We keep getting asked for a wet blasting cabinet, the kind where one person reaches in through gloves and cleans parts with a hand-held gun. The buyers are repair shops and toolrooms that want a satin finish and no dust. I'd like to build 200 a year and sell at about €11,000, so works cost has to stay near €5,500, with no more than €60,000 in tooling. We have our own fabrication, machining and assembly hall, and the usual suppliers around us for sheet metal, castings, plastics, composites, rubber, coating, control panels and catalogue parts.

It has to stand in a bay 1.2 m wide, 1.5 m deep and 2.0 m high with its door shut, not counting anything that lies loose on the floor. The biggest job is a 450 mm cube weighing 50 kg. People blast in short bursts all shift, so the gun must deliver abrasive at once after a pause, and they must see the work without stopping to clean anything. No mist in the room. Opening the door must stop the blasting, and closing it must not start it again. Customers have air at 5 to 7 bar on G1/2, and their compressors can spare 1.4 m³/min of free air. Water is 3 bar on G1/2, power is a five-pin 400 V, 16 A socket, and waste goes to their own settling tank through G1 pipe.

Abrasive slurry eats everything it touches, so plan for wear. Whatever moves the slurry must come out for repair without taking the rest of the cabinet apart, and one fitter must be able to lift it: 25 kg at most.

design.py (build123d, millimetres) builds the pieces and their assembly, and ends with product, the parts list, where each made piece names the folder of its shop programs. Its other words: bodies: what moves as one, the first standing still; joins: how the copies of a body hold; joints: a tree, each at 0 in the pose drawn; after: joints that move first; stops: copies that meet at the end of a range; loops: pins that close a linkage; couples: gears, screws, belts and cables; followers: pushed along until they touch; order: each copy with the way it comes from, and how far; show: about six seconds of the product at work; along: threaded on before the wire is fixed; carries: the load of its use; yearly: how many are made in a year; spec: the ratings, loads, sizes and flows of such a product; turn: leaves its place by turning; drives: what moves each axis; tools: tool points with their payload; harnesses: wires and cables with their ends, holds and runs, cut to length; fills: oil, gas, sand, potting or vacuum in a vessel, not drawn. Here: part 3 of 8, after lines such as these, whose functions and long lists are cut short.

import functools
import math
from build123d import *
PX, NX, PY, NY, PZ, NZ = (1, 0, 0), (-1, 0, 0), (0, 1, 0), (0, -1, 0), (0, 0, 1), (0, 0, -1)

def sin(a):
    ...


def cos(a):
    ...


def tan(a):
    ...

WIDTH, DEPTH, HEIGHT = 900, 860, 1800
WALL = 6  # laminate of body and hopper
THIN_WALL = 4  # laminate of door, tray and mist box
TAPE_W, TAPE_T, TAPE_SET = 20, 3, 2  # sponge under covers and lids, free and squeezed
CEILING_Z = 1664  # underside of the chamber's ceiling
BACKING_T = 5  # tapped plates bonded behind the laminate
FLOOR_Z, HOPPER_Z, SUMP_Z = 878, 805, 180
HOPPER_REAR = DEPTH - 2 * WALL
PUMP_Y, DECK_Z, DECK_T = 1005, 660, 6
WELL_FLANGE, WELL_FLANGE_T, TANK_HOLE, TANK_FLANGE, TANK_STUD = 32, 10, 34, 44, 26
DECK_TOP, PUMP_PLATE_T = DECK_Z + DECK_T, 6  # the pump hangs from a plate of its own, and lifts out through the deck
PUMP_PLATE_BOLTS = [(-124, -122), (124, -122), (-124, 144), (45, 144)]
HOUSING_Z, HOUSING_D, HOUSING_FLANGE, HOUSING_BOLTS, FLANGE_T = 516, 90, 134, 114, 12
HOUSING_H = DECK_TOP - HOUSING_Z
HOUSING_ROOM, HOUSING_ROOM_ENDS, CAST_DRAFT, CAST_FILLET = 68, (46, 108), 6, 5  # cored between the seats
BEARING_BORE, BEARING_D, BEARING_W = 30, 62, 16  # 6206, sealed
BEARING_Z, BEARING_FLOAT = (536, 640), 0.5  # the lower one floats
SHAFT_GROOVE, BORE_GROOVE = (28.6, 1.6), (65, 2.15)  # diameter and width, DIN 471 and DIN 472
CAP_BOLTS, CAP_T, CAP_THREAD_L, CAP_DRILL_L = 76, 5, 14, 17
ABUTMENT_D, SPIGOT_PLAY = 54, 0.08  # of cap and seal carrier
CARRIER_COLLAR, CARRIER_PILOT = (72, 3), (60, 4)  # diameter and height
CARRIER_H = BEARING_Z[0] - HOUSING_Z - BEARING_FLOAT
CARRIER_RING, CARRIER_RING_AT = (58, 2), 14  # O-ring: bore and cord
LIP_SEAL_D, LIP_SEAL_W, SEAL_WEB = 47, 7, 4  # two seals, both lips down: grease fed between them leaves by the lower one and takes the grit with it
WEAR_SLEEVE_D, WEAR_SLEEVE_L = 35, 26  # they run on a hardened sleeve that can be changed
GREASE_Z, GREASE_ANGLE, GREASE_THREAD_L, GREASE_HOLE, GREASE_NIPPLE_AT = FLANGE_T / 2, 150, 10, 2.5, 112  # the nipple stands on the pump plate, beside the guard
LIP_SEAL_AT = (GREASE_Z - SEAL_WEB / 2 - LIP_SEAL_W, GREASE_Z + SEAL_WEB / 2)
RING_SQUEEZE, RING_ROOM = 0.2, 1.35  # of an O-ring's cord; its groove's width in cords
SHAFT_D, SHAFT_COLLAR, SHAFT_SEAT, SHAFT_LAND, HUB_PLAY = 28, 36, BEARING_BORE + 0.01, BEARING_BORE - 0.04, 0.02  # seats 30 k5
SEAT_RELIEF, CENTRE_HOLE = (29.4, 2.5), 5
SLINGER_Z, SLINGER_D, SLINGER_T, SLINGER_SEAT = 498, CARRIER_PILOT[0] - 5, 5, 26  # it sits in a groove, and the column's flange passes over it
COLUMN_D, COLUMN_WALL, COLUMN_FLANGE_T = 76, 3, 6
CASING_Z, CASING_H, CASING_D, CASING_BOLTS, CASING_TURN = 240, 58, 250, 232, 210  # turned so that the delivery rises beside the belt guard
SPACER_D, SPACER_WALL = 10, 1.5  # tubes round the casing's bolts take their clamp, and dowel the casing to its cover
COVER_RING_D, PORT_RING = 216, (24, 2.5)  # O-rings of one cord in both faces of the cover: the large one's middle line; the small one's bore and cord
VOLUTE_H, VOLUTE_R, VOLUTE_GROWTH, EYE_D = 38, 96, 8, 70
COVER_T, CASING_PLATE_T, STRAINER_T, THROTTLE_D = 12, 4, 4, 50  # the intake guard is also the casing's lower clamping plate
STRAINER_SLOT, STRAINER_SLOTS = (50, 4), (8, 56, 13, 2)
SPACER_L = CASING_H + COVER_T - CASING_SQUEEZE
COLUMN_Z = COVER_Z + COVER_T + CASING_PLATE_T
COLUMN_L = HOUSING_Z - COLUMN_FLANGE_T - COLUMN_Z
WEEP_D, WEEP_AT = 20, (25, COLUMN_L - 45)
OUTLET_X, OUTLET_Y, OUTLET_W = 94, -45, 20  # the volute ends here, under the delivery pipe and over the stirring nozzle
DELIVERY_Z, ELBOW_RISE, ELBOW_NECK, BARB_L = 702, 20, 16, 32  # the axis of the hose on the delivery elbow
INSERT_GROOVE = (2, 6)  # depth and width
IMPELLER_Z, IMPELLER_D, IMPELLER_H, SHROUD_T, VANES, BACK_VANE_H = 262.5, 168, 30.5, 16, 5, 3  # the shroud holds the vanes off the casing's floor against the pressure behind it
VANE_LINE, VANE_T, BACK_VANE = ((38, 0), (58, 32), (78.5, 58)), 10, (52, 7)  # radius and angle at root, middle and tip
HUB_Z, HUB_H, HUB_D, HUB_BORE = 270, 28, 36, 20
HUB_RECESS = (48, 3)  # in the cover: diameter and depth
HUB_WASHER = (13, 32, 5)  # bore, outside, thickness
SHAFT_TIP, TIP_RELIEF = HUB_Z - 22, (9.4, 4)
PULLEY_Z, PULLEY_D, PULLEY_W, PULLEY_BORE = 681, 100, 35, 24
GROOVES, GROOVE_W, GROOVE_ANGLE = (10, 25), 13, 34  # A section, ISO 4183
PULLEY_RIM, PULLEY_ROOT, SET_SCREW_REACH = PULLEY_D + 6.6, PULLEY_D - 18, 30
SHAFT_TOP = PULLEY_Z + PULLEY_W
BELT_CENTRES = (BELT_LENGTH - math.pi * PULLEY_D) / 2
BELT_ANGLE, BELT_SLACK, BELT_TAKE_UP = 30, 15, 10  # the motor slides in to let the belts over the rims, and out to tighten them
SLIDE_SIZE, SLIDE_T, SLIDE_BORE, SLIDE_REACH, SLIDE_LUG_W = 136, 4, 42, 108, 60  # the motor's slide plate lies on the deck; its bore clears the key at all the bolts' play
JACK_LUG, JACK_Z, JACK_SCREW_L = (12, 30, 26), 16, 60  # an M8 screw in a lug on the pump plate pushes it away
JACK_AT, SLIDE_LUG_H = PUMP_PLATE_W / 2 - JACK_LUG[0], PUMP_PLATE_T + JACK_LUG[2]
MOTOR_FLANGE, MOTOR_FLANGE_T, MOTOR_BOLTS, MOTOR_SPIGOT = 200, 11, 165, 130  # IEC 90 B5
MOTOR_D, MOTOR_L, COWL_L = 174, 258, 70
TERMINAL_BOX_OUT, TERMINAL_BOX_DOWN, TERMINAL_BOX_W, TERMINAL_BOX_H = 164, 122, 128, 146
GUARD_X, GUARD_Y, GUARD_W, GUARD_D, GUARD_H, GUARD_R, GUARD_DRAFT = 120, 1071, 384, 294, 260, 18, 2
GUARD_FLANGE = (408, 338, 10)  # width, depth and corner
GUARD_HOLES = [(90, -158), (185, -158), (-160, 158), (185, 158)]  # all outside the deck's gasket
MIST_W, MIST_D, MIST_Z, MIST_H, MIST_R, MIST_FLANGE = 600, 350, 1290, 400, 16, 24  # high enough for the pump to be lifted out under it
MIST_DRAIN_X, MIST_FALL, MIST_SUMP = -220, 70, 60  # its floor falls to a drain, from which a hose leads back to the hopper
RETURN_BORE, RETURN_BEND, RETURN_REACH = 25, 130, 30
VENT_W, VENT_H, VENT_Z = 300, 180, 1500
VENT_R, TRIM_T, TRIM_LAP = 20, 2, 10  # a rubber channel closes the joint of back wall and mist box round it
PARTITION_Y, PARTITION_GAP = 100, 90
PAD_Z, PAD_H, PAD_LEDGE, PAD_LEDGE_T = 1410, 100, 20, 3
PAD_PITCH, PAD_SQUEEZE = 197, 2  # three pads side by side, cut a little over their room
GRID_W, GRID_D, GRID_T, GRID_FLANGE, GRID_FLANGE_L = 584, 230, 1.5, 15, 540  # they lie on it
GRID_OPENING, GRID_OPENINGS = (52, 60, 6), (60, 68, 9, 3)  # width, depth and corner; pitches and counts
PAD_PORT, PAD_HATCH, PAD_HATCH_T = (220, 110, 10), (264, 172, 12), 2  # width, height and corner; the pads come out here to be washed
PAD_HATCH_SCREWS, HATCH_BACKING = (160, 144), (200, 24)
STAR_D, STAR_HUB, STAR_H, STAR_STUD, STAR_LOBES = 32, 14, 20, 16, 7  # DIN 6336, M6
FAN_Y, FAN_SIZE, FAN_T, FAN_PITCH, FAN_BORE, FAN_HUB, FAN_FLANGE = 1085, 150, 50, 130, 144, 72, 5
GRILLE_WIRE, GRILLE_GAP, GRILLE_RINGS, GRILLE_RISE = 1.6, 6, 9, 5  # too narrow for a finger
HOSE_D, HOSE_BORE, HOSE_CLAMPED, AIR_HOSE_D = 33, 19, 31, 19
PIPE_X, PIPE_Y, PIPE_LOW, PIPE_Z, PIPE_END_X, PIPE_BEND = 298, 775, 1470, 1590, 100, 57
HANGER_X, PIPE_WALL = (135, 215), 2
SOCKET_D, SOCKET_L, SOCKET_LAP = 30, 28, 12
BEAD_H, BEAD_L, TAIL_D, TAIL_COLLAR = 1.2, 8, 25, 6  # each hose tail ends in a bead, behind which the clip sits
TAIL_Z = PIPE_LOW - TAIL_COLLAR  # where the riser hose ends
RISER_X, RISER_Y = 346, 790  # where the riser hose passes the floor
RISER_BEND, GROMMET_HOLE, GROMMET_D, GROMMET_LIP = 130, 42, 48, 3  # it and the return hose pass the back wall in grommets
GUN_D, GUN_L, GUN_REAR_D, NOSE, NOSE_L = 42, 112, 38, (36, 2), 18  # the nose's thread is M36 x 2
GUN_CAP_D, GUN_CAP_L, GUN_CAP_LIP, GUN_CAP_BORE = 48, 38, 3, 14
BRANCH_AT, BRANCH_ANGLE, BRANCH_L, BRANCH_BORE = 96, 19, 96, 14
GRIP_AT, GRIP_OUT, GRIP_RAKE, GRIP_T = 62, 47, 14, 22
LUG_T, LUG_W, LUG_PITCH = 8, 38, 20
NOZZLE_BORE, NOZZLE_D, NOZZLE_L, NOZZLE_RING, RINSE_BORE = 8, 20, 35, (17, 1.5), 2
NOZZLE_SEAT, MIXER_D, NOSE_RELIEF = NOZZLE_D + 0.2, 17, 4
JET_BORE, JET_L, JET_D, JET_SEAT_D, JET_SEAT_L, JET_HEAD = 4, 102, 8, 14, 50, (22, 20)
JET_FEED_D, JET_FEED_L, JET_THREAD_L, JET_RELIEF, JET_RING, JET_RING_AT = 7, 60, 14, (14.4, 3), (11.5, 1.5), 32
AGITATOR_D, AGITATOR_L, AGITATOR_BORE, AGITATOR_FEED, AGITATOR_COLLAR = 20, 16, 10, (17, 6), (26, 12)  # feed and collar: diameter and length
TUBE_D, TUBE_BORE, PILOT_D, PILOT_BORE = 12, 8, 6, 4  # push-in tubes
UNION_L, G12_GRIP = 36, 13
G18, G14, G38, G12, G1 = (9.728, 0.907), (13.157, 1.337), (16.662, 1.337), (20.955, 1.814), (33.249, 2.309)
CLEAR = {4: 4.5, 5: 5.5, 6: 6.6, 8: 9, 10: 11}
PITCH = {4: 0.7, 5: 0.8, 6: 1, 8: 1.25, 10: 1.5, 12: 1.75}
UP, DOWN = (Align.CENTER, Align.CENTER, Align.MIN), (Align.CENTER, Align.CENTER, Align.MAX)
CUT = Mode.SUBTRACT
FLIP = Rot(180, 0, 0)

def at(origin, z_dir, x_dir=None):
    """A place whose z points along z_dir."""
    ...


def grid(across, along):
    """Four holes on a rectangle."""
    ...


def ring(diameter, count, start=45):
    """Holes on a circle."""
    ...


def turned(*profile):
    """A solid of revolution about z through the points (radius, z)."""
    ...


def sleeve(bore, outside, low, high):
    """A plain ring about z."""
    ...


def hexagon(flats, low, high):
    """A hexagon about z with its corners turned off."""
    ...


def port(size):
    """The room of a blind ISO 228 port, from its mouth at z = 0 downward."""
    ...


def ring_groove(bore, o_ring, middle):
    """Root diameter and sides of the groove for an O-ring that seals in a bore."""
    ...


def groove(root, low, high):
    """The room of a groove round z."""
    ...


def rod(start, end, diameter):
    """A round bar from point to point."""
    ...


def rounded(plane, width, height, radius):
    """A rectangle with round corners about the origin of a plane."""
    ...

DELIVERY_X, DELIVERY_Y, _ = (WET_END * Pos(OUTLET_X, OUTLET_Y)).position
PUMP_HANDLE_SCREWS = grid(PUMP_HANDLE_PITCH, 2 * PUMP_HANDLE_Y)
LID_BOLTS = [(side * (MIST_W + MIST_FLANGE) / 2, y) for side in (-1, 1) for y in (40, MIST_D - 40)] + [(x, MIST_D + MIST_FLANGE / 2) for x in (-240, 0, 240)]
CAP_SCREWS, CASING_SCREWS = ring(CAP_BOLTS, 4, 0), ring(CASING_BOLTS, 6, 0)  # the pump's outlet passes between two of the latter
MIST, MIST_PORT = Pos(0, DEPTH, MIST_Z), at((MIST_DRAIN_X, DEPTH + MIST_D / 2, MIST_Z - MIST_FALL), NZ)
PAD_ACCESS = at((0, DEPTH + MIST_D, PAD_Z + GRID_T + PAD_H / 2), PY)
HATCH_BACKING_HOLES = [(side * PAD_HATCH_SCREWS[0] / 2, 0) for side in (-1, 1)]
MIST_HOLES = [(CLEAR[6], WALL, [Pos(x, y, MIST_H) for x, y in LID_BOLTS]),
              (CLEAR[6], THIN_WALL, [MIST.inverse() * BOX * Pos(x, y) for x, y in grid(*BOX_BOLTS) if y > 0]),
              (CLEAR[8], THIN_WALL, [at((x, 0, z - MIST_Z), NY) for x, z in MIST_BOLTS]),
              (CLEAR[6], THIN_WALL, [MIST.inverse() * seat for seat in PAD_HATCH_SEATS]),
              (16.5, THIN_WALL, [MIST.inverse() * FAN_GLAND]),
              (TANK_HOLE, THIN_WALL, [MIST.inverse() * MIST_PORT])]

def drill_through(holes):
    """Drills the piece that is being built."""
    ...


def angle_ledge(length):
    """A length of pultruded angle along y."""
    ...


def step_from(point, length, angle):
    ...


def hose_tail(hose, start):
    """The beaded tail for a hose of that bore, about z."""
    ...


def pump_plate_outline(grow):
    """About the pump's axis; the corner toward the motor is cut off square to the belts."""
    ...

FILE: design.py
def make_pump_plate():
    with BuildPart() as plate:
        extrude(pump_plate_outline(0), PUMP_PLATE_T)
        Hole(HOUSING_D / 2 + 0.5, PUMP_PLATE_T)
        with Locations(*ring(HOUSING_BOLTS, 4), *PUMP_PLATE_BOLTS):
            Hole(CLEAR[8] / 2, PUMP_PLATE_T)
        with Locations(*PUMP_HANDLE_SCREWS):
            Hole(CLEAR[6] / 2, PUMP_PLATE_T)
        with Locations((DELIVERY_X, DELIVERY_Y - PUMP_Y)):
            Hole(SOCKET_D / 2 + 1, PUMP_PLATE_T)  # the well breathes round the socket
        with Locations(step_from((0, 0), GREASE_NIPPLE_AT, GREASE_ANGLE)):
            Hole(12.5 / 2, PUMP_PLATE_T)
    return plate.part


def housing_casting(rim_stock, face_stock):
    """The bearing housing's outside, with stock on what is turned."""
    body, rim = HOUSING_D / 2, HOUSING_FLANGE / 2 + rim_stock
    edge = FLANGE_T - rim_stock * tan(CAST_DRAFT)
    root = edge + (rim - body) * tan(CAST_DRAFT)
    with BuildPart() as casting:
        with BuildSketch(Plane.XZ) as side:
            Polygon((0, -face_stock), (rim, -face_stock), (rim, edge), (body, root), (body, HOUSING_H - root), (rim, HOUSING_H - edge),
                    (rim, HOUSING_H + face_stock), (0, HOUSING_H + face_stock), align=None)
            fillet(side.vertices().group_by(Axis.X)[1], CAST_FILLET)
        revolve(axis=Axis.Z)
    return casting.part


def housing_core(stock, prints):
    """The room in the bearing housing, with stock in the seats."""
    seat, room, (low, high) = BEARING_D / 2 - stock, HOUSING_ROOM / 2, HOUSING_ROOM_ENDS
    return turned((0, -prints), (seat, -prints), (seat, low - room + seat), (room, low), (room, high), (seat, high + room - seat), (seat, HOUSING_H + prints), (0, HOUSING_H + prints))


BORE_CLIP_AT = BEARING_Z[1] - HOUSING_Z
GREASE_PORT = Rot(0, 0, GREASE_ANGLE) * at((HOUSING_FLANGE / 2, 0, GREASE_Z), PX, PZ)


def make_bearing_housing():
    seat, (collar, sunk) = BEARING_D / 2, CARRIER_COLLAR
    with BuildPart() as housing:
        add(housing_casting(0, 0))
        add(housing_core(0, 0), mode=CUT)  # seats 62 H7, bored in line
        add([turned((0, 0), (collar / 2, 0), (collar / 2, sunk), (seat + 0.7, sunk), (seat + 0.7, GREASE_Z + 3), (seat, GREASE_Z + 5), (0, GREASE_Z + 5)),
             turned((0, HOUSING_H), (0, HOUSING_H - 2), (seat, HOUSING_H - 2), (seat + 0.7, HOUSING_H))], mode=CUT)  # lead-ins; the lower one takes the O-ring past the grease hole
        add(sleeve(seat, BORE_GROOVE[0], BORE_CLIP_AT - BORE_GROOVE[1], BORE_CLIP_AT), mode=CUT)
        with Locations(*ring(HOUSING_BOLTS, 4)):
            Hole(4, HOUSING_H)  # M8 in both flanges
        with Locations(*[(x, y, HOUSING_H) for x, y in CAP_SCREWS]):
            Hole(2.5, CAP_THREAD_L)  # M5
            Hole((5 - PITCH[5]) / 2, CAP_DRILL_L)
        with Locations(GREASE_PORT):
            Hole(3, GREASE_THREAD_L)  # M6
            Hole((6 - PITCH[6]) / 2, HOUSING_FLANGE / 2)
    return housing.part


CAP_REACH = DECK_TOP - BEARING_Z[1] - BEARING_W


def make_bearing_cap():
    """Holds the upper bearing against the circlip, and centres the housing in the pump plate."""
    bore, spigot, rim = SHAFT_D / 2 + 0.5, (BEARING_D - SPIGOT_PLAY) / 2, HOUSING_D / 2
    with BuildPart() as cap:
        add(turned((bore, 0), (ABUTMENT_D / 2, 0), (ABUTMENT_D / 2, -CAP_REACH), (spigot - 0.5, -CAP_REACH), (spigot, 1 - CAP_REACH), (spigot, 0), (rim, 0),
                   (rim, CAP_T - 0.5), (rim - 0.5, CAP_T), (bore + 0.5, CAP_T), (bore, CAP_T - 0.5)))
        with Locations(*CAP_SCREWS):
            Hole(CLEAR[5] / 2, CAP_T)
    return cap.part


CARRIER_GROOVE = ring_groove(BEARING_D, CARRIER_RING, CARRIER_RING_AT)
GREASE_GROOVE = (BEARING_D - 3, GREASE_Z - 1.5, GREASE_Z + 1.5)


def make_seal_carrier():
    """The column's flange, which it centres, holds its collar in the housing; a seal is pressed against each side of its web."""
    bore, seal, spigot = WEAR_SLEEVE_D / 2 + 2, LIP_SEAL_D / 2, (BEARING_D - SPIGOT_PLAY) / 2
    (collar, sunk), (pilot, proud), mouth = CARRIER_COLLAR, CARRIER_PILOT, LIP_SEAL_AT[1] + LIP_SEAL_W + 2
    low, high = GREASE_Z - SEAL_WEB / 2, GREASE_Z + SEAL_WEB / 2
    with BuildPart() as carrier:
        add(turned((seal + 0.5, -proud), (pilot / 2 - 0.9, -proud), (pilot / 2 - 0.15, 1.5 - proud), (pilot / 2 - 0.15, 0), (collar / 2 - 0.5, 0), (collar / 2 - 0.5, sunk),
                   (spigot, sunk), (spigot, CARRIER_H - 1.5), (spigot - 0.5, CARRIER_H), (ABUTMENT_D / 2, CARRIER_H), (ABUTMENT_D / 2, mouth),
                   (seal + 0.5, mouth), (seal, mouth - 1.5), (seal, high), (bore, high), (bore, low), (seal, low), (seal, 1.5 - proud)))
        add([groove(*CARRIER_GROOVE), groove(*GREASE_GROOVE), rod((0, 0, GREASE_Z), (spigot, 0, GREASE_Z), GREASE_HOLE)], mode=CUT)
    return carrier.part


def wear_sleeve_outline(stock):
    """The wear sleeve, with stock on what is ground; the seals' lips ride up the cone at its foot."""
    bore, track = BEARING_BORE / 2, WEAR_SLEEVE_D / 2
    return turned((bore + 0.4, 0), (track - 1, 0), (track + stock, (1 + stock) / tan(20)), (track + stock, WEAR_SLEEVE_L), (bore + 0.4, WEAR_SLEEVE_L),
                  (bore - stock, WEAR_SLEEVE_L - 0.4 - stock), (bore - stock, 0.4 + stock))


def make_wear_sleeve():
    with BuildPart() as wear_sleeve:
        add(wear_sleeve_outline(0))
    return wear_sleeve.part


GREASE_OUTLET = at((20, 0, 13), PX)


def make_grease_elbow():
    corner = (0, 0, GREASE_OUTLET.position.Z)
    with BuildPart() as elbow:
        add([hexagon(11, 0, 5), turned((0, -7), (3, -7), (3, 5), (6, 5), (6, 19), (4, 21), (0, 21)), rod(corner, GREASE_OUTLET.position, PILOT_D + 5)])
        add([rod(corner, GREASE_OUTLET.position, PILOT_BORE), rod((0, 0, -7), (0, 0, 16), 3)], mode=CUT)
    return elbow.part


def make_grease_nipple():
    """A DIN 71412 cone head on a bulkhead union; its ball is shut."""
    with BuildPart() as nipple:
        add([hexagon(15, 0, 5), hexagon(7, 5, 9), turned((0, -20), (6, -20), (6, 5), (2.4, 5), (2.4, 13), (3.25, 14), (3.25, 15.5), (2, 18), (0, 18))])
        add(rod((0, 0, -20), (0, 0, 3), PILOT_BORE), mode=CUT)
    return nipple.part


@functools.cache
def make_o_ring(bore, cord):
    with BuildPart() as o_ring:
        Torus((bore + cord) / 2, cord / 2)
    return o_ring.part


def make_shaft_seal():
    rim, lip = LIP_SEAL_D / 2 + 0.1, WEAR_SLEEVE_D / 2 - 0.1  # both press
    with BuildPart() as seal:
        add(turned((lip + 1.6, 0), (rim - 0.6, 0), (rim, 0.6), (rim, LIP_SEAL_W - 0.6), (rim - 0.6, LIP_SEAL_W), (rim - 1.8, LIP_SEAL_W), (rim - 2.2, 2),
                   (lip + 2.3, 2), (lip + 2.6, 6.5), (lip + 1.6, 6.5), (lip, 5), (lip + 1.5, 2)))
    return seal.part


def make_bearing_inner():
    with BuildPart() as inner:
        add(sleeve(BEARING_BORE, 40.2, 0, BEARING_W))
        add(sleeve(36.5, 50, 4, BEARING_W - 4), mode=CUT)  # race
    return inner.part


def make_bearing_outer():
    with BuildPart() as outer:
        add(turned((20.15, 0.3), (26, 0.3), (26, 0), (BEARING_D / 2, 0), (BEARING_D / 2, BEARING_W), (26, BEARING_W), (26, BEARING_W - 0.3), (20.15, BEARING_W - 0.3)))
        add(sleeve(36.54, 50, 4.02, BEARING_W - 4.02))  # its row of balls
    return outer.part


def make_key(width, height, length):
    """DIN 6885 A, lying along z with its underside on x = 0."""
    with BuildPart() as key:
        with BuildSketch(Plane.YZ):
            SlotOverall(length, width, rotation=90)
        extrude(amount=height)
    return key.part


PULLEY_KEY, PULLEY_KEY_AT = (8, 7, 25), (PULLEY_BORE / 2 - 4, 0, PULLEY_Z + 19)
HUB_KEY, HUB_KEY_AT = (6, 6, 20), (HUB_BORE / 2 - 3.5, 0, HUB_Z + HUB_H / 2)
PULLEY_KEYWAY, HUB_KEYWAY = PULLEY_BORE / 2 + 3.3, HUB_BORE / 2 + 2.8  # DIN 6885, from the axis
COLLAR_ENDS = (BEARING_Z[0] + BEARING_W, BEARING_Z[1])
# Grooves of the shaft, lower and upper: root diameter and the heights of both sides
CLIP_GROOVES = [(SHAFT_GROOVE[0], z, z + SHAFT_GROOVE[1]) for z in (BEARING_Z[0] - SHAFT_GROOVE[1], BEARING_Z[1] + BEARING_W)]
SEAT_RELIEFS = [(SEAT_RELIEF[0], z, z + SEAT_RELIEF[1]) for z in (COLLAR_ENDS[0] - SEAT_RELIEF[1], COLLAR_ENDS[1])]
THREAD_RELIEF = (TIP_RELIEF[0], HUB_Z + 1 - TIP_RELIEF[1], HUB_Z + 1)
SLINGER_GROOVE = (SLINGER_SEAT, SLINGER_Z, SLINGER_Z + SLINGER_T)
LAND_ENDS = (SLINGER_Z + SLINGER_T, DECK_TOP - 2)


def shaft_outline(stock):
    """The shaft as turned, with stock on what is ground; its heights are those over the floor."""
    body, collar, seat = SHAFT_D / 2, SHAFT_COLLAR / 2, SHAFT_SEAT / 2 + stock
    land = seat if stock else SHAFT_LAND / 2
    lead = (land - body) / tan(15)  # for the wear sleeve and the bearings
    hub, pulley = (HUB_BORE - HUB_PLAY) / 2, (PULLEY_BORE - HUB_PLAY) / 2
    (low, high), (first, last), centre = COLLAR_ENDS, LAND_ENDS, CENTRE_HOLE / 2 / tan(30)
    lower_clip, upper_clip = [(a + b) / 2 for _, a, b in CLIP_GROOVES]
    return turned((0, SHAFT_TIP + centre), (CENTRE_HOLE / 2, SHAFT_TIP), (4.5, SHAFT_TIP), (6, SHAFT_TIP + 1.5), (6, HUB_Z + 1),  # M12
                  (hub - 1, HUB_Z + 1), (hub, HUB_Z + 2), (hub, HUB_Z + HUB_H), (body - 0.5, HUB_Z + HUB_H), (body, HUB_Z + HUB_H + 2),
                  (body, first), (land, first + lead), (land, lower_clip), (seat, lower_clip), (seat, low), (collar, low),
                  (collar, high), (seat, high), (seat, upper_clip), (land, upper_clip), (land, last - lead), (body, last), (body, PULLEY_Z),
                  (pulley, PULLEY_Z), (pulley, SHAFT_TOP - 1), (pulley - 1, SHAFT_TOP), (CENTRE_HOLE / 2, SHAFT_TOP), (0, SHAFT_TOP - centre))


def make_pump_shaft():
    with BuildPart() as shaft:
        add(shaft_outline(0))
        add([groove(*sizes) for sizes in (*CLIP_GROOVES, *SEAT_RELIEFS, THREAD_RELIEF, SLINGER_GROOVE)], mode=CUT)
        add([Pos(PULLEY_KEY_AT) * make_key(*PULLEY_KEY), Pos(HUB_KEY_AT) * make_key(*HUB_KEY)], mode=CUT)
    return shaft.part


def make_bore_circlip():
    rim = BORE_GROOVE[0] / 2
    with BuildPart() as clip:
        with BuildSketch():
            Circle(rim)
            with Locations((1.1, 0)):
                Circle(rim - 4.4, mode=CUT)
            with Locations((rim - 4.8, -6.5), (rim - 4.8, 6.5)):
                Circle(3)
                Circle(1.25, mode=CUT)
            Rectangle(rim, 8, align=(Align.MIN, Align.CENTER), mode=CUT)
        extrude(amount=2)
    return clip.part


def make_circlip():
    with BuildPart() as clip:
        with BuildSketch():
            with Locations((-0.8, 0)):
                Circle(17)
            with Locations((16.5, -4), (16.5, 4)):
                Circle(2.8)
                Circle(1, mode=CUT)
            Circle(14.3, mode=CUT)
            Rectangle(25, 2, align=(Align.MIN, Align.CENTER), mode=CUT)
        extrude(amount=1.5)
    return clip.part


def make_slinger():
    with BuildPart() as slinger:
        add(sleeve(SLINGER_SEAT - 1, SLINGER_D, 0, SLINGER_T))  # stretched into the shaft's groove
    return slinger.part


def make_column_flange():
    with BuildPart() as flange:
        with BuildSketch():
            Circle(HOUSING_FLANGE / 2)
            Circle(CARRIER_PILOT[0] / 2, mode=CUT)
            with Locations(*ring(HOUSING_BOLTS, 4)):
                Circle(CLEAR[8] / 2, mode=CUT)
        extrude(amount=COLUMN_FLANGE_T)
    return flange.part


def make_column_tube():
    with BuildPart() as tube:
        add(sleeve(COLUMN_D - 2 * COLUMN_WALL, COLUMN_D, 0, COLUMN_L))
        with Locations(*[at((0, 0, z), PY) for z in WEEP_AT]):
            Hole(WEEP_D / 2, COLUMN_D)  # what rises along the shaft runs back to the sump
    return tube.part


def make_casing_plate():
    with BuildPart() as plate:
        with BuildSketch():
            Circle(CASING_D / 2)
            Circle(THROTTLE_D / 2, mode=CUT)
            with Locations((OUTLET_X, OUTLET_Y)):
                Circle(HOSE_BORE / 2 + 0.1, mode=CUT)
            with Locations(*CASING_SCREWS):
                Circle(CLEAR[6] / 2, mode=CUT)
        extrude(amount=CASING_PLATE_T)
    return plate.part


RING_DEPTH, RING_HALF = (1 - RING_SQUEEZE) * PORT_RING[1], RING_ROOM * PORT_RING[1] / 2  # of the cover's grooves


def cover_ring_line(grow):
    """Round the volute and its outlet, inside the bolts."""
    with BuildSketch() as line:
        Circle(COVER_RING_D / 2 + grow)
        with Locations((OUTLET_X, OUTLET_Y)):
            Circle(OUTLET_W / 2 + 6 + grow)
        fillet(line.vertices().filter_by(lambda v: v.Y < -1 and abs(math.hypot(v.X, v.Y) - COVER_RING_D / 2 - grow) < 0.01), 20 - grow)
    return line.sketch


def make_casing_cover():
    bore, bush, port_ring = SHAFT_D / 2 + 1, THROTTLE_D / 2 - 0.2, sum(PORT_RING) / 2
    recess, sunk = HUB_RECESS
    with BuildPart() as cover:
        add(turned((bore, sunk), (recess / 2, sunk), (recess / 2 + 1, 0), (CASING_D / 2, 0), (CASING_D / 2, COVER_T),
                   (bush, COVER_T), (bush, COVER_T + 8), (bush - 1, COVER_T + 10), (bore, COVER_T + 10)))  # the throttle bush centres it in the plate
        extrude(cover_ring_line(RING_HALF) - cover_ring_line(-RING_HALF), RING_DEPTH, dir=PZ, mode=CUT)
        with Locations(*CASING_SCREWS):
            Hole(SPACER_D / 2 + 0.1, COVER_T)
        with Locations((OUTLET_X, OUTLET_Y)):
            Hole(HOSE_BORE / 2 - PIPE_WALL, COVER_T)
            add(sleeve(2 * (port_ring - RING_HALF), 2 * (port_ring + RING_HALF), COVER_T - RING_DEPTH, COVER_T), mode=CUT)
    return cover.part


def make_cover_o_ring():
    line = cover_ring_line(0).wire()
    with BuildPart() as o_ring:
        with BuildSketch(Plane(origin=line @ 0, z_dir=line % 0)):
            Circle(PORT_RING[1] / 2)
        sweep(path=line)
    return o_ring.part


def make_casing_spacer():
    with BuildPart() as spacer:
        add(sleeve(SPACER_D - 2 * SPACER_WALL, SPACER_D, 0, SPACER_L))
    return spacer.part


def insert_groove(flats, length):
    return flats - 2 * INSERT_GROOVE[0], (length - INSERT_GROOVE[1]) / 2, (length + INSERT_GROOVE[1]) / 2


def insert_blank(flats, length):
    """A piece of hexagon bar with a groove that keys the polyurethane."""
    with BuildPart() as blank:
        with BuildSketch():
            RegularPolygon(flats / 2, 6, major_radius=False)
        extrude(amount=length)
        add(groove(*insert_groove(flats, length)), mode=CUT)
    return blank.part

def make_pump_casing():
    with BuildPart() as casing:
        Cylinder(CASING_D / 2, CASING_H, align=UP)
        with BuildSketch(Plane.XY.offset(CASING_H)):  # volute of two half circles
            with BuildLine():
                tongue, throat = (VOLUTE_R - VOLUTE_GROWTH, 0), (VOLUTE_R + VOLUTE_GROWTH + 1, 0)
                TangentArc(tongue, (-VOLUTE_R, 0), tangent=(0, -1))
                TangentArc((-VOLUTE_R, 0), throat, tangent=(0, 1))
                Line(throat, tongue)
            make_face()
        extrude(amount=VOLUTE_H, dir=NZ, mode=CUT)
        add(turned((0, 0), (80, 0), (78, 6), (EYE_D / 2 + 7, 8), (EYE_D / 2, 14), (EYE_D / 2, CASING_H), (0, CASING_H)), mode=CUT)  # suction bell
        with BuildSketch(Plane.XY.offset(CASING_H - VOLUTE_H)):
            SlotCenterPoint((OUTLET_X, OUTLET_Y / 2), (OUTLET_X, OUTLET_Y), OUTLET_W)
        extrude(amount=VOLUTE_H, mode=CUT)
        with Locations((OUTLET_X, OUTLET_Y)):
            Hole(AGITATOR_COLLAR[0] / 2 + 0.2, AGITATOR_COLLAR[1])
            Hole(AGITATOR_FEED[0] / 2, CASING_H)
        with Locations(*CASING_SCREWS):
            Hole(SPACER_D / 2 + 0.1, CASING_H)
    return casing.part


def make_intake_guard():
    with BuildPart() as guard:
        with BuildSketch():
            Circle(CASING_D / 2)
            with GridLocations(*STRAINER_SLOTS):
                SlotOverall(*STRAINER_SLOT, rotation=90, mode=CUT)
            with Locations((OUTLET_X, OUTLET_Y)):
                Circle(AGITATOR_D / 2 + 0.5, mode=CUT)
            with Locations(*CASING_SCREWS):
                Circle(CLEAR[6] / 2, mode=CUT)
        extrude(amount=STRAINER_T)
    return guard.part


def keyed_bore(bore, length, keyway, width):
    """The room of an H7 bore with a lead-in at each end and a DIN 6885 keyway toward +x."""
    r = bore / 2
    with BuildPart() as room:
        add(turned((0, 0), (r + 0.6, 0), (r, 0.6), (r, length - 0.6), (r + 0.6, length), (0, length)))
        Box(keyway, width, length, align=(Align.MIN, Align.CENTER, Align.MIN))
    return room.part


def make_impeller_hub():
    with BuildPart() as hub:
        add(insert_blank(HUB_D, HUB_H))
        add(keyed_bore(HUB_BORE, HUB_H, HUB_KEYWAY, HUB_KEY[0]), mode=CUT)
    return hub.part


def make_impeller_washer():
    with BuildPart() as washer:
        add(sleeve(*HUB_WASHER[:2], 0, HUB_WASHER[2]))
    return washer.part


def make_impeller():
    """Semi-open, with backward vanes; it turns clockwise seen from above."""
    hub = HUB_Z - IMPELLER_Z
    with BuildPart() as impeller:
        with BuildSketch() as vanes:
            for k in range(VANES):
                with BuildLine(mode=Mode.PRIVATE):
                    line = ThreePointArc(*[step_from((0, 0), radius, angle + k * 360 / VANES) for radius, angle in VANE_LINE])
                SlotArc(line, VANE_T)
        extrude(vanes.sketch, IMPELLER_H - SHROUD_T, dir=PZ)
        add(turned((0, hub), (25, hub), (29, IMPELLER_H - SHROUD_T), (IMPELLER_D / 2, IMPELLER_H - SHROUD_T), (IMPELLER_D / 2, IMPELLER_H), (0, IMPELLER_H)))
        with BuildSketch(Plane.XY.offset(IMPELLER_H)):
            with PolarLocations(IMPELLER_D / 3, VANES):
                SlotOverall(*BACK_VANE)
        extrude(amount=BACK_VANE_H)  # these keep grit from the throttle bush
        add(Pos(0, 0, hub) * insert_blank(HUB_D, HUB_H), mode=CUT)
    return impeller.part


def make_pulley():
    rim, root = PULLEY_RIM / 2, PULLEY_ROOT / 2
    half = GROOVE_W / 2 - (rim - root) * tan(GROOVE_ANGLE / 2)
    with BuildPart() as pulley:
        Cylinder(rim, PULLEY_W, align=UP)
        chamfer(pulley.edges().filter_by(GeomType.CIRCLE), 1)
        for z in GROOVES:
            add(turned((root, z - half), (rim, z - GROOVE_W / 2), (rim, z + GROOVE_W / 2), (root, z + half)), mode=CUT)
        add(keyed_bore(PULLEY_BORE, PULLEY_W, PULLEY_KEYWAY, PULLEY_KEY[0]), mode=CUT)
        with Locations(at((rim, 0, GROOVES[1]), PX)):
            CounterBoreHole(3, CLEAR[6] / 2, rim - SET_SCREW_REACH, rim)  # M6 set screw over the key
    return pulley.part


def make_belt():
    r, back, half = PULLEY_D / 2, (PULLEY_RIM - PULLEY_D) / 2, GROOVE_W / 2
    low = half - 8 * tan(GROOVE_ANGLE / 2)
    with BuildPart() as belt:
        with BuildLine() as pitch_line:
            Line((0, r), (BELT_CENTRES, r))
            ThreePointArc((BELT_CENTRES, r), (BELT_CENTRES + r, 0), (BELT_CENTRES, -r))
            Line((BELT_CENTRES, -r), (0, -r))
            ThreePointArc((0, -r), (-r, 0), (0, r))
        with BuildSketch(Plane(origin=(0, r, 0), x_dir=PY, z_dir=PX)):
            Polygon((back, -half), (back, half), (back - 8, low), (back - 8, -low), align=None)
        sweep(path=pitch_line.wire())
    return belt.part


SOCKET_Z = DELIVERY_Z - ELBOW_RISE - SOCKET_L
DELIVERY_L = SOCKET_Z - COLUMN_Z + CASING_PLATE_T


def make_delivery_pipe():
    with BuildPart() as pipe:
        add(sleeve(HOSE_BORE - 2 * PIPE_WALL, HOSE_BORE, 0, DELIVERY_L))
    return pipe.part


def make_agitator_nozzle():
    """It fires down at the sump's floor; the intake guard holds its collar in the casing."""
    (collar, sunk), spout, jet, feed = AGITATOR_COLLAR, AGITATOR_D / 2, AGITATOR_BORE / 2, AGITATOR_FEED[0] / 2
    deep = AGITATOR_FEED[1] - sunk
    with BuildPart() as nozzle:
        add(turned((feed, -sunk), (collar / 2 - 1, -sunk), (collar / 2, 1 - sunk), (collar / 2, 0), (spout, 0), (spout, AGITATOR_L - 1), (spout - 1, AGITATOR_L),
                   (jet, AGITATOR_L), (jet, deep + (feed - jet) / tan(59)), (feed, deep)))
    return nozzle.part


def make_delivery_elbow():
    """G1/2 male along -z, the barb toward -y."""
    outlet = at((0, 0, ELBOW_RISE), NY)
    with BuildPart() as elbow:
        extrude(rounded(Plane.XY, 24, 24, 4), ELBOW_RISE + 13)
        fillet(elbow.edges().group_by(Axis.Z)[-1], 3)
        Cylinder(G12[0] / 2, G12_GRIP, align=DOWN)
        with Locations(outlet):
            Cylinder(11.5, ELBOW_NECK, align=UP)
            add(hose_tail(HOSE_BORE, ELBOW_NECK))
            Cylinder(7.25, ELBOW_NECK + BARB_L, align=UP, mode=CUT)
        Hole(7.5, ELBOW_RISE + 7.5)
    return elbow.part


def make_riser_hose():
    """From the pump's elbow through the back wall, and up the rear right corner to the slurry pipe; its heights are those over the floor."""
    foot, wall = (DELIVERY_X, DELIVERY_Y - ELBOW_NECK, DELIVERY_Z), (DELIVERY_X, HOPPER_REAR - 2 * GROMMET_LIP, DELIVERY_Z)
    turn = (DELIVERY_X + RISER_BEND, wall[1] - RISER_BEND, DELIVERY_Z)
    floor, high, head = (RISER_X, RISER_Y, FLOOR_Z), (PIPE_X, PIPE_Y, TAIL_Z - BARB_L - 10), (PIPE_X, PIPE_Y, TAIL_Z)
    with BuildPart() as hose:
        with BuildLine() as way:
            Line(foot, wall)
            TangentArc(wall, turn, tangent=NY)
            Bezier(turn, (RISER_X - RISER_BEND, *turn[1:]), (RISER_X, RISER_Y, DELIVERY_Z), floor)
            Spline(floor, (322, 775, 1180), high, tangents=(PZ, PZ))
            Line(high, head)
        with BuildSketch(Plane(at(foot, NY))):
            Circle(HOSE_D / 2)
            Circle(HOSE_BORE / 2, mode=CUT)
        sweep(path=way.wire())
    return hose.part


def make_return_hose():
    """From the mist box's drain down to the hopper; its heights are those over the floor."""
    head = (MIST_PORT * Pos(0, 0, TANK_STUD)).position
    with BuildPart() as hose:
        with BuildLine() as way:
            FilletPolyline(head, (head.X, head.Y, DELIVERY_Z), (head.X, HOPPER_REAR - RETURN_REACH, DELIVERY_Z), radius=RETURN_BEND)
        with BuildSketch(Plane(head)):
            Circle(HOSE_D / 2)
            Circle(RETURN_BORE / 2, mode=CUT)
        sweep(path=way.wire())
    return hose.part


def make_slurry_pipe():
    with BuildPart() as pipe:
        with BuildLine() as way:
            FilletPolyline((0, 0, 0), (0, 0, PIPE_Z - PIPE_LOW), (PIPE_END_X - PIPE_X, 0, PIPE_Z - PIPE_LOW), radius=PIPE_BEND)
        with BuildSketch():
            Circle(HOSE_BORE / 2)
            Circle(HOSE_BORE / 2 - PIPE_WALL, mode=CUT)
        sweep(path=way.wire())
    return pipe.part


def make_pipe_socket():  # welded over the pipe's end
    rim, seat, bore = SOCKET_D / 2, HOSE_BORE / 2 + 0.1, HOSE_BORE / 2 - PIPE_WALL
    with BuildPart() as socket:
        add(turned((seat, -SOCKET_LAP), (rim - 3, -SOCKET_LAP), (rim, -4), (rim, SOCKET_L - 0.5), (rim - 0.5, SOCKET_L), (bore, SOCKET_L), (bore, 0), (seat, 0)))
        add(Pos(0, 0, SOCKET_L) * port(G12), mode=CUT)
    return socket.part


def make_pipe_tail():  # welded over the pipe's other end
    with BuildPart() as tail:
        add([rod((0, 0, -SOCKET_LAP), (0, 0, TAIL_COLLAR), TAIL_D), hose_tail(HOSE_BORE, TAIL_COLLAR)])
        Cylinder(HOSE_BORE / 2 + 0.1, SOCKET_LAP, align=DOWN, mode=CUT)
        Hole(HOSE_BORE / 2 - PIPE_WALL, TAIL_COLLAR + BARB_L)
    return tail.part


def make_pipe_hanger():
    drop = CEILING_Z - PIPE_Z
    with BuildPart() as hanger:
        add(turned((0, 0), (7, 0), (7, drop - 3), (12, drop - 3), (12, drop), (4, drop), (4, drop + 20), (0, drop + 20)))
        add(rod((-10, 0, 0), (10, 0, 0), HOSE_BORE + 6))
        Box(18, 50, 6)
        with Locations((0, -19, 3), (0, 19, 3)):
            Cylinder(4.5, 3.5, align=UP)
        add(rod((-10, 0, 0), (10, 0, 0), HOSE_BORE), mode=CUT)
    return hanger.part


# ---------------------------------------------------------------- motor and belt guard
def terminal_box_outline(x, inset):
    with BuildSketch(Plane.YZ.offset(x)) as outline:
        with Locations((0, -TERMINAL_BOX_DOWN)):
            Circle(TERMINAL_BOX_H / 2 - inset)
            Rectangle(TERMINAL_BOX_W - 2 * inset, 2 * TERMINAL_BOX_H, mode=Mode.INTERSECT)
        fillet(outline.vertices().filter_by(lambda v: abs(v.X) > 40), 20)
    return outline.sketch


def make_motor():
    """IEC 90S B5: the flange's face on z = 0, the terminal box toward +x."""
    with BuildPart() as frame:
        add(turned((0, 3.5), (MOTOR_SPIGOT / 2, 3.5), (MOTOR_SPIGOT / 2, 0), (MOTOR_FLANGE / 2, 0), (MOTOR_FLANGE / 2, -MOTOR_FLANGE_T), (68, -MOTOR_FLANGE_T),
                   (68, -44), (83, -44), (83, -60), (76, -60), (76, COWL_L - MOTOR_L), (0, COWL_L - MOTOR_L)))
        with BuildSketch(Plane.XY.offset(-60)):
            with PolarLocations(MOTOR_D / 2 - 7, 28):
                Rectangle(14, 3.5)
        extrude(amount=60 + COWL_L - MOTOR_L)  # fins
        extrude(rounded(Plane(at((70, 0, -TERMINAL_BOX_DOWN), PX)), 76, 76, 10), 34)  # neck of the terminal box
        with Locations(*ring(MOTOR_BOLTS, 4)):
            Hole(6, MOTOR_FLANGE_T)
        Hole(PULLEY_BORE / 2 + 0.05, MOTOR_L)
    return frame.part


def make_motor_terminal_box():
    with BuildPart() as box:
        extrude(terminal_box_outline(TERMINAL_BOX_OUT, 0), 26, dir=NX)  # lid
        fillet(box.edges().group_by(Axis.X)[-1], 5)
        extrude(terminal_box_outline(TERMINAL_BOX_OUT - 26, 6), 34, dir=NX)
        with Locations(*[at((TERMINAL_BOX_OUT, y, z - TERMINAL_BOX_DOWN), PX) for y, z in grid(84, 84)]):
            add(hexagon(10, 0, 4))  # its screws
        with Locations(at((TERMINAL_BOX_OUT - 43, 6 - TERMINAL_BOX_W / 2, -TERMINAL_BOX_DOWN), NY)):
            add(hexagon(24, 0, 20))  # cable gland
    return box.part


def make_motor_cowl():
    with BuildPart() as cowl:
        add(turned((0, 0), (MOTOR_D / 2 - 14, 0), (MOTOR_D / 2, 18), (MOTOR_D / 2, COWL_L), (MOTOR_D / 2 - 2, COWL_L), (MOTOR_D / 2 - 2, 19), (MOTOR_D / 2 - 15, 2), (0, 2)))
        with BuildSketch():
            with PolarLocations(46, 18):
                Rectangle(42, 6)
        extrude(amount=2, mode=CUT)
    return cowl.part


def make_motor_shaft():
    with BuildPart() as shaft:
        add(turned((0, 20 - MOTOR_L), (18, 20 - MOTOR_L), (18, 48 - MOTOR_L), (PULLEY_BORE / 2, 48 - MOTOR_L), (PULLEY_BORE / 2, 49), (PULLEY_BORE / 2 - 1, 50), (0, 50)))
        with Locations((PULLEY_KEY_AT[0], 0, 27)):
            add(make_key(8, 7, 40))
        with Locations((0, 0, 34 - MOTOR_L)):
            with PolarLocations(42, 7):
                Box(52, 3, 28)  # cooling fan
    return shaft.part


def sheet_fold(plane, length, thick):
    """The section of a flange folded from a sheet: the sheet's face lies on x = 0, the flange's on y = 0."""
    bend = 2 * thick
    with BuildSketch(plane) as fold:
        with BuildLine():
            Polyline((bend, 0), (length, 0), (length, thick), (bend, thick))
            RadiusArc((bend, thick), (thick, bend), thick)
            Line((thick, bend), (0, bend))
            RadiusArc((0, bend), (bend, 0), -bend)
        make_face()
    return fold.sketch


def slide_plate_outline(reach):
    """Square behind the motor's axis, and tapered toward a tongue that reaches along -x to the pump."""
    rear, left, _, right = ring(SLIDE_SIZE * math.sqrt(2), 4, 45 - BELT_ANGLE)
    neck, half = 4 * SLIDE_T - SLIDE_REACH, SLIDE_LUG_W / 2
    with BuildSketch() as outline:
        Polygon(rear, left, (neck, half), (-reach, half), (-reach, -half), (neck, -half), right, align=None)
        fillet(outline.vertices().filter_by(lambda v: v.X > 1 - reach), 10)
        Circle(SLIDE_BORE / 2, mode=CUT)
        with Locations(*ring(MOTOR_BOLTS, 4, 45 - BELT_ANGLE)):
            Circle(CLEAR[10] / 2, mode=CUT)
    return outline.sketch


def make_slide_plate():
    with BuildPart() as plate:
        extrude(slide_plate_outline(SLIDE_REACH - 2 * SLIDE_T), SLIDE_T)
        extrude(sheet_fold(Plane((-SLIDE_REACH, 0, 0), PZ, PY), SLIDE_LUG_H, SLIDE_T), SLIDE_LUG_W / 2, both=True)
    return plate.part


def make_jack_lug():
    with BuildPart() as lug:
        Box(*JACK_LUG, align=UP)
        with Locations(at((0, 0, JACK_Z), PX)):
            Hole(4, JACK_LUG[0])  # M8
    return lug.part


def guard_form(inset):
    with BuildPart() as form:
        with BuildSketch():
            Rectangle(GUARD_W - 2 * inset, GUARD_D - 2 * inset)
        extrude(amount=GUARD_H - inset, taper=GUARD_DRAFT)
        fillet(form.edges().filter_by(lambda e: e.center().Z > 1), GUARD_R - inset)
    return form.part


def make_belt_guard():
    """A moulded hood over the drive, with a flange that is screwed to the deck."""
    with BuildPart() as guard:
        extrude(rounded(Plane.XY, *GUARD_FLANGE), THIN_WALL)
        add(guard_form(0))
        add(guard_form(THIN_WALL), mode=CUT)
        extrude(Pos(-GUARD_X, PUMP_Y - GUARD_Y) * pump_plate_outline(2), PUMP_PLATE_T + 1, mode=CUT)  # it bridges the pump plate
        with Locations(*GUARD_HOLES):
            Hole(CLEAR[6] / 2, THIN_WALL)
    return guard.part


# ---------------------------------------------------------------- mist box
def mist_form(inset):
    """The outside of the mist box (inset 0) or the room in it (inset THIN_WALL)."""
    walls = rounded(Plane((0, MIST_D / 2, inset)), MIST_W - 2 * inset, MIST_D - 2 * inset, MIST_R - inset)
    sump = rounded(Plane((MIST_DRAIN_X, MIST_D / 2, inset - MIST_FALL)), MIST_SUMP - inset, MIST_SUMP - inset, MIST_R - inset)
    with BuildPart() as form:
        loft([sump, walls], ruled=True)
        extrude(walls, MIST_H)
    return form.part


def mist_rim(z):
    return rounded(Plane((0, (MIST_D + MIST_FLANGE) / 2, z)), MIST_W + 2 * MIST_FLANGE, MIST_D + MIST_FLANGE, MIST_R)


def make_mist_box(holes=MIST_HOLES):
    with BuildPart() as box:
        add(mist_form(0))
        extrude(mist_rim(MIST_H), -WALL)
        add(mist_form(THIN_WALL), mode=CUT)
        extrude(rounded(Plane(at((0, 0, VENT_Z - MIST_Z), PY)), VENT_W, VENT_H, VENT_R), THIN_WALL, mode=CUT)
        extrude(rounded(Plane(MIST.inverse() * PAD_ACCESS), *PAD_PORT), -THIN_WALL, mode=CUT)
        drill_through(holes)
    return box.part


def make_mist_lid():
    with BuildPart() as lid:
        extrude(mist_rim(0), THIN_WALL)
        with BuildSketch():
            with Locations(*LID_BOLTS):
                Circle(CLEAR[6] / 2)
            with Locations((0, FAN_Y - DEPTH)):  # the fan's outlet
                with Locations(*grid(FAN_PITCH, FAN_PITCH)):
                    Circle(CLEAR[4] / 2)
                Circle(FAN_BORE / 2)
        extrude(amount=THIN_WALL, mode=CUT)
    return lid.part


def make_lid_gasket():  # its cross bar lies on the partition
    with BuildPart() as gasket:
        extrude(mist_rim(0), TAPE_T)
        with BuildSketch():
            for front, rear in ((10, PARTITION_Y - THIN_WALL - 4), (PARTITION_Y + 4, MIST_D - THIN_WALL)):
                with Locations((0, (front + rear) / 2)):
                    RectangleRounded(MIST_W - 2 * THIN_WALL, rear - front, MIST_R - THIN_WALL)
            with Locations(*LID_BOLTS):
                Circle(CLEAR[6] / 2)
        extrude(amount=TAPE_T, mode=CUT)
    return gasket.part


def make_mist_partition():  # turns the air down, so that the drops fall out
    with BuildPart() as partition:
        Box(MIST_W - 2 * THIN_WALL, MIST_H - PARTITION_GAP, THIN_WALL, align=(Align.CENTER, Align.MAX, Align.MIN))
    return partition.part


PAD_D = MIST_D - THIN_WALL - PARTITION_Y
PAD_Y = DEPTH + PARTITION_Y + PAD_D / 2


def make_pad_ledge():
    return angle_ledge(PAD_D - 2 * MIST_R)


def make_pad_grid():  # its long edges are folded down between the ledges
    with BuildPart() as tray:
        with BuildSketch():
            RectangleRounded(GRID_W, GRID_D - 4 * GRID_T, GRID_OPENING[2])
            with GridLocations(*GRID_OPENINGS):
                RectangleRounded(*GRID_OPENING, mode=CUT)
        extrude(amount=GRID_T)
        for side in (-1, 1):
            extrude(sheet_fold(Plane((0, side * GRID_D / 2, GRID_T), NZ, (-side, 0, 0)), GRID_FLANGE, GRID_T), GRID_FLANGE_L / 2, both=True)
    return tray.part


def make_mist_pad():
    with BuildPart() as pad:
        Box(PAD_PITCH + PAD_SQUEEZE, PAD_D + PAD_SQUEEZE, PAD_H, align=UP)
    return pad.part


def make_pad_hatch():
    with BuildPart() as hatch:
        with BuildSketch():
            RectangleRounded(*PAD_HATCH)
            with Locations(*grid(*PAD_HATCH_SCREWS)):
                Circle(CLEAR[6] / 2, mode=CUT)
        extrude(amount=PAD_HATCH_T)
    return hatch.part


def make_hatch_gasket():
    with BuildPart() as gasket:
        with BuildSketch():
            RectangleRounded(*PAD_HATCH)
            RectangleRounded(*PAD_PORT, mode=CUT)
            with Locations(*grid(*PAD_HATCH_SCREWS)):
                Circle(CLEAR[6] / 2, mode=CUT)
        extrude(amount=TAPE_T)
    return gasket.part


def make_hatch_backing():
    with BuildPart() as plate:
        with BuildSketch():
            RectangleRounded(*HATCH_BACKING, 3)
            with Locations(*HATCH_BACKING_HOLES):
                Circle(3, mode=CUT)  # M6
        extrude(amount=BACKING_T)
    return plate.part


def make_star_knob():
    with BuildPart() as knob:
        with BuildSketch(Plane.XY.offset(STAR_H / 2)) as star:
            Circle(STAR_D / 2)
            with PolarLocations(0.56 * STAR_D, STAR_LOBES):
                Circle(0.15 * STAR_D, mode=CUT)
            fillet(star.vertices().filter_by(lambda v: math.hypot(v.X, v.Y) > 0.49 * STAR_D), 2)
        extrude(amount=STAR_H / 2)
        Cylinder(STAR_HUB / 2, STAR_H / 2, align=UP)
        Cylinder(3, STAR_STUD, align=DOWN)  # M6
    return knob.part


def make_fan():
    with BuildPart() as frame:
        for z in (0, FAN_T - FAN_FLANGE):
            extrude(rounded(Plane.XY.offset(z), FAN_SIZE, FAN_SIZE, 8), FAN_FLANGE)
        Cylinder(FAN_SIZE / 2 - 0.5, FAN_T, align=UP)
        Hole(FAN_BORE / 2, FAN_T)
        add(turned((0, 0), (FAN_HUB / 2, 0), (FAN_HUB / 2, 5), (4, 5), (4, 35), (0, 35)))  # motor base and bearing post
        with PolarLocations((FAN_BORE + FAN_HUB) / 4, 3, 90):
            Box((FAN_BORE - FAN_HUB) / 2 + 2, 6, 5, align=UP)
        with Locations(*grid(FAN_PITCH, FAN_PITCH)):
            Hole(CLEAR[4] / 2, FAN_T)
    return frame.part


def make_finger_guard():  # rings of wire on a raised cross
    eye, top = FAN_PITCH / math.sqrt(2), GRILLE_RISE + GRILLE_WIRE
    with BuildPart() as leg:
        with BuildSketch(Plane.XZ):
            Polygon((0, GRILLE_RISE), (eye - 15, GRILLE_RISE), (eye - 9, 0), (eye - 3, 0), (eye - 3, GRILLE_WIRE), (eye - 8, GRILLE_WIRE), (eye - 14, top), (0, top), align=None)
        extrude(amount=GRILLE_WIRE / 2, both=True)
        with Locations((eye, 0)):
            add(sleeve(CLEAR[4], CLEAR[4] + 2 * GRILLE_WIRE, 0, GRILLE_WIRE))
    with BuildPart() as guard:
        with PolarLocations(0, 4, 45):
            add(leg.part)
        with Locations((0, 0, top + GRILLE_WIRE / 4)):
            for k in range(1, GRILLE_RINGS + 1):
                Torus(k * (GRILLE_WIRE + GRILLE_GAP), GRILLE_WIRE / 2)
    return guard.part


def make_fan_rotor():
    with BuildPart() as blade:
        for radius, lean, chord in ((FAN_HUB / 2 - 6, 52, 44), (FAN_BORE / 2, 32, 66)):
            with BuildSketch(Plane((radius, 0, FAN_T / 2 + 2), (0, cos(lean), sin(lean)), PX)):
                Rectangle(chord, 1.6)
        loft()
        Cylinder(FAN_BORE / 2 - 1.5, FAN_T, align=UP, mode=Mode.INTERSECT)
    with BuildPart() as rotor:
        add(turned((4.05, 6), (FAN_HUB / 2, 6), (FAN_HUB / 2, FAN_T - 3), (FAN_HUB / 2 - 2, FAN_T - 1), (0, FAN_T - 1), (0, 35.05), (4.05, 35.05)))
        with PolarLocations(0, 5):
            add(blade.part)
    return rotor.part


# ---------------------------------------------------------------- guns and supplies
BRANCH = Pos(0, 0, BRANCH_AT) * Rot(0, 180 - BRANCH_ANGLE, 0) * Pos(0, 0, BRANCH_L)  # mouth of the slurry inlet
NOZZLE_AT = GUN_L + GUN_CAP_L - GUN_CAP_LIP - NOZZLE_L
NOZZLE_FLOOR = NOZZLE_AT - (1 - RING_SQUEEZE) * NOZZLE_RING[1]
JET_GROOVE = ring_groove(JET_SEAT_D, JET_RING, JET_RING_AT)
NOSE_GROOVE = (NOSE[0] - 1.5 * NOSE[1], GUN_L, GUN_L + NOSE_RELIEF)
CAP_GROOVE = (NOSE[0] + 0.5, NOSE_L - 2, NOSE_L - 2 + NOSE_RELIEF)
GRIP = Pos(GRIP_OUT, 0, GRIP_AT) * Rot(0, -GRIP_RAKE, 0) * Rot(90, 0, 0)  # between its two screws; x outward, y toward the nozzle
LUG_HOLES = [(0, side * LUG_PITCH / 2) for side in (-1, 1)]


def gun_casting(stock):
    """The gun's body as it leaves the mould, with stock on its nose."""
    with BuildPart() as casting:
        for z, spread, thick in ((0, BRANCH_AT * tan(BRANCH_ANGLE), GUN_REAR_D), (GUN_L, 2, GUN_D)):
            with BuildSketch(Plane((spread / 2, 0, z))):
                SlotCenterToCenter(spread, thick)
        loft(ruled=True)
        split(bisect_by=Plane(BRANCH), keep=Keep.BOTTOM)
        fillet(casting.edges().filter_by(lambda e: e.bounding_box().max.Z < GUN_L / 4), 2)
        with Locations((0, 0, GUN_L)):
            Cylinder(NOSE[0] / 2 + stock, NOSE_L + stock, align=UP)
        for place in (GRIP, at((-GUN_D / 2 - 7, 0, GRIP_AT), PY, NX)):  # one lug for the grip, one to hang it by
            with BuildSketch(Plane(place)):
                with Locations((-5, 0)):
                    RectangleRounded(26, LUG_W, 6)
                with Locations(*LUG_HOLES):
                    Circle(CLEAR[5] / 2, mode=CUT)
            extrude(amount=LUG_T / 2, both=True)
    return casting.part


def make_gun_body():
    """Air enters at z = 0 and leaves along +z; the slurry branch and the grip are toward +x."""
    tip, nose = GUN_L + NOSE_L, NOSE[0] / 2
    with BuildPart() as body:
        add(gun_casting(0))
        add([groove(*NOSE_GROOVE), turned((nose - 1.5, tip), (nose, tip - 1.5), (nose, tip))], mode=CUT)
        add(turned((0, 0), (JET_SEAT_D / 2, 0), (JET_SEAT_D / 2, JET_SEAT_L - (MIXER_D - JET_SEAT_D) / 2 / tan(59)), (MIXER_D / 2, JET_SEAT_L), (MIXER_D / 2, NOZZLE_FLOOR),
                   (NOZZLE_SEAT / 2, NOZZLE_FLOOR), (NOZZLE_SEAT / 2, tip - 1), (NOZZLE_SEAT / 2 + 0.5, tip), (0, tip)), mode=CUT)  # jet seat, mixing chamber, nozzle seat
        add([FLIP * port(G38), BRANCH * port(G12)], mode=CUT)
        with Locations(BRANCH):
            Cylinder(BRANCH_BORE / 2, BRANCH_L - 4, align=DOWN, mode=CUT)
    return body.part


def make_gun_grip():
    """A pistol grip along +x, forked over the body's lug."""
    with BuildPart() as grip:
        with BuildSketch() as side:
            Polygon((-9, -24), (22, -24), (92, -44), (102, -4), (90, -1), (84, -10), (36, 4), (26, 4), (22, 24), (-9, 24), align=None)
            fillet(side.vertices(), 5)
        extrude(amount=GRIP_T / 2, both=True)
        fillet(grip.edges().group_by(Axis.Z)[0] + grip.edges().group_by(Axis.Z)[-1], 4)
        with Locations((-1, 0)):
            Box(20, LUG_W + 1, LUG_T + 0.2, mode=CUT)
        with Locations(*LUG_HOLES):
            Hole(CLEAR[5] / 2, GRIP_T)
    return grip.part


def make_air_jet():
    (flats, head), stud, stem, feed = JET_HEAD, G38[0] / 2, JET_SEAT_D / 2 - 0.05, JET_FEED_D / 2
    with BuildPart() as jet:
        with BuildSketch():
            RegularPolygon(flats / 2, 6, major_radius=False)
        extrude(amount=-head)
        add(turned((0, 0), (stud, 0), (stud, JET_THREAD_L - 1), (stem, JET_THREAD_L), (stem, JET_SEAT_L), (JET_D / 2, JET_SEAT_L + 24), (JET_D / 2, JET_L - 6),
                   (JET_D / 2 - 0.8, JET_L), (0, JET_L)))  # G3/8
        add([groove(JET_RELIEF[0], 0, JET_RELIEF[1]), groove(*JET_GROOVE), Pos(0, 0, -head) * FLIP * port(G14)], mode=CUT)
        add(turned((0, -head), (feed, -head), (feed, JET_FEED_L), (JET_BORE / 2, JET_FEED_L + (feed - JET_BORE / 2) / tan(59)),
                   (JET_BORE / 2, JET_L - (CENTRE_HOLE - JET_BORE) / 2 / tan(30)), (CENTRE_HOLE / 2, JET_L), (0, JET_L)), mode=CUT)
    return jet.part
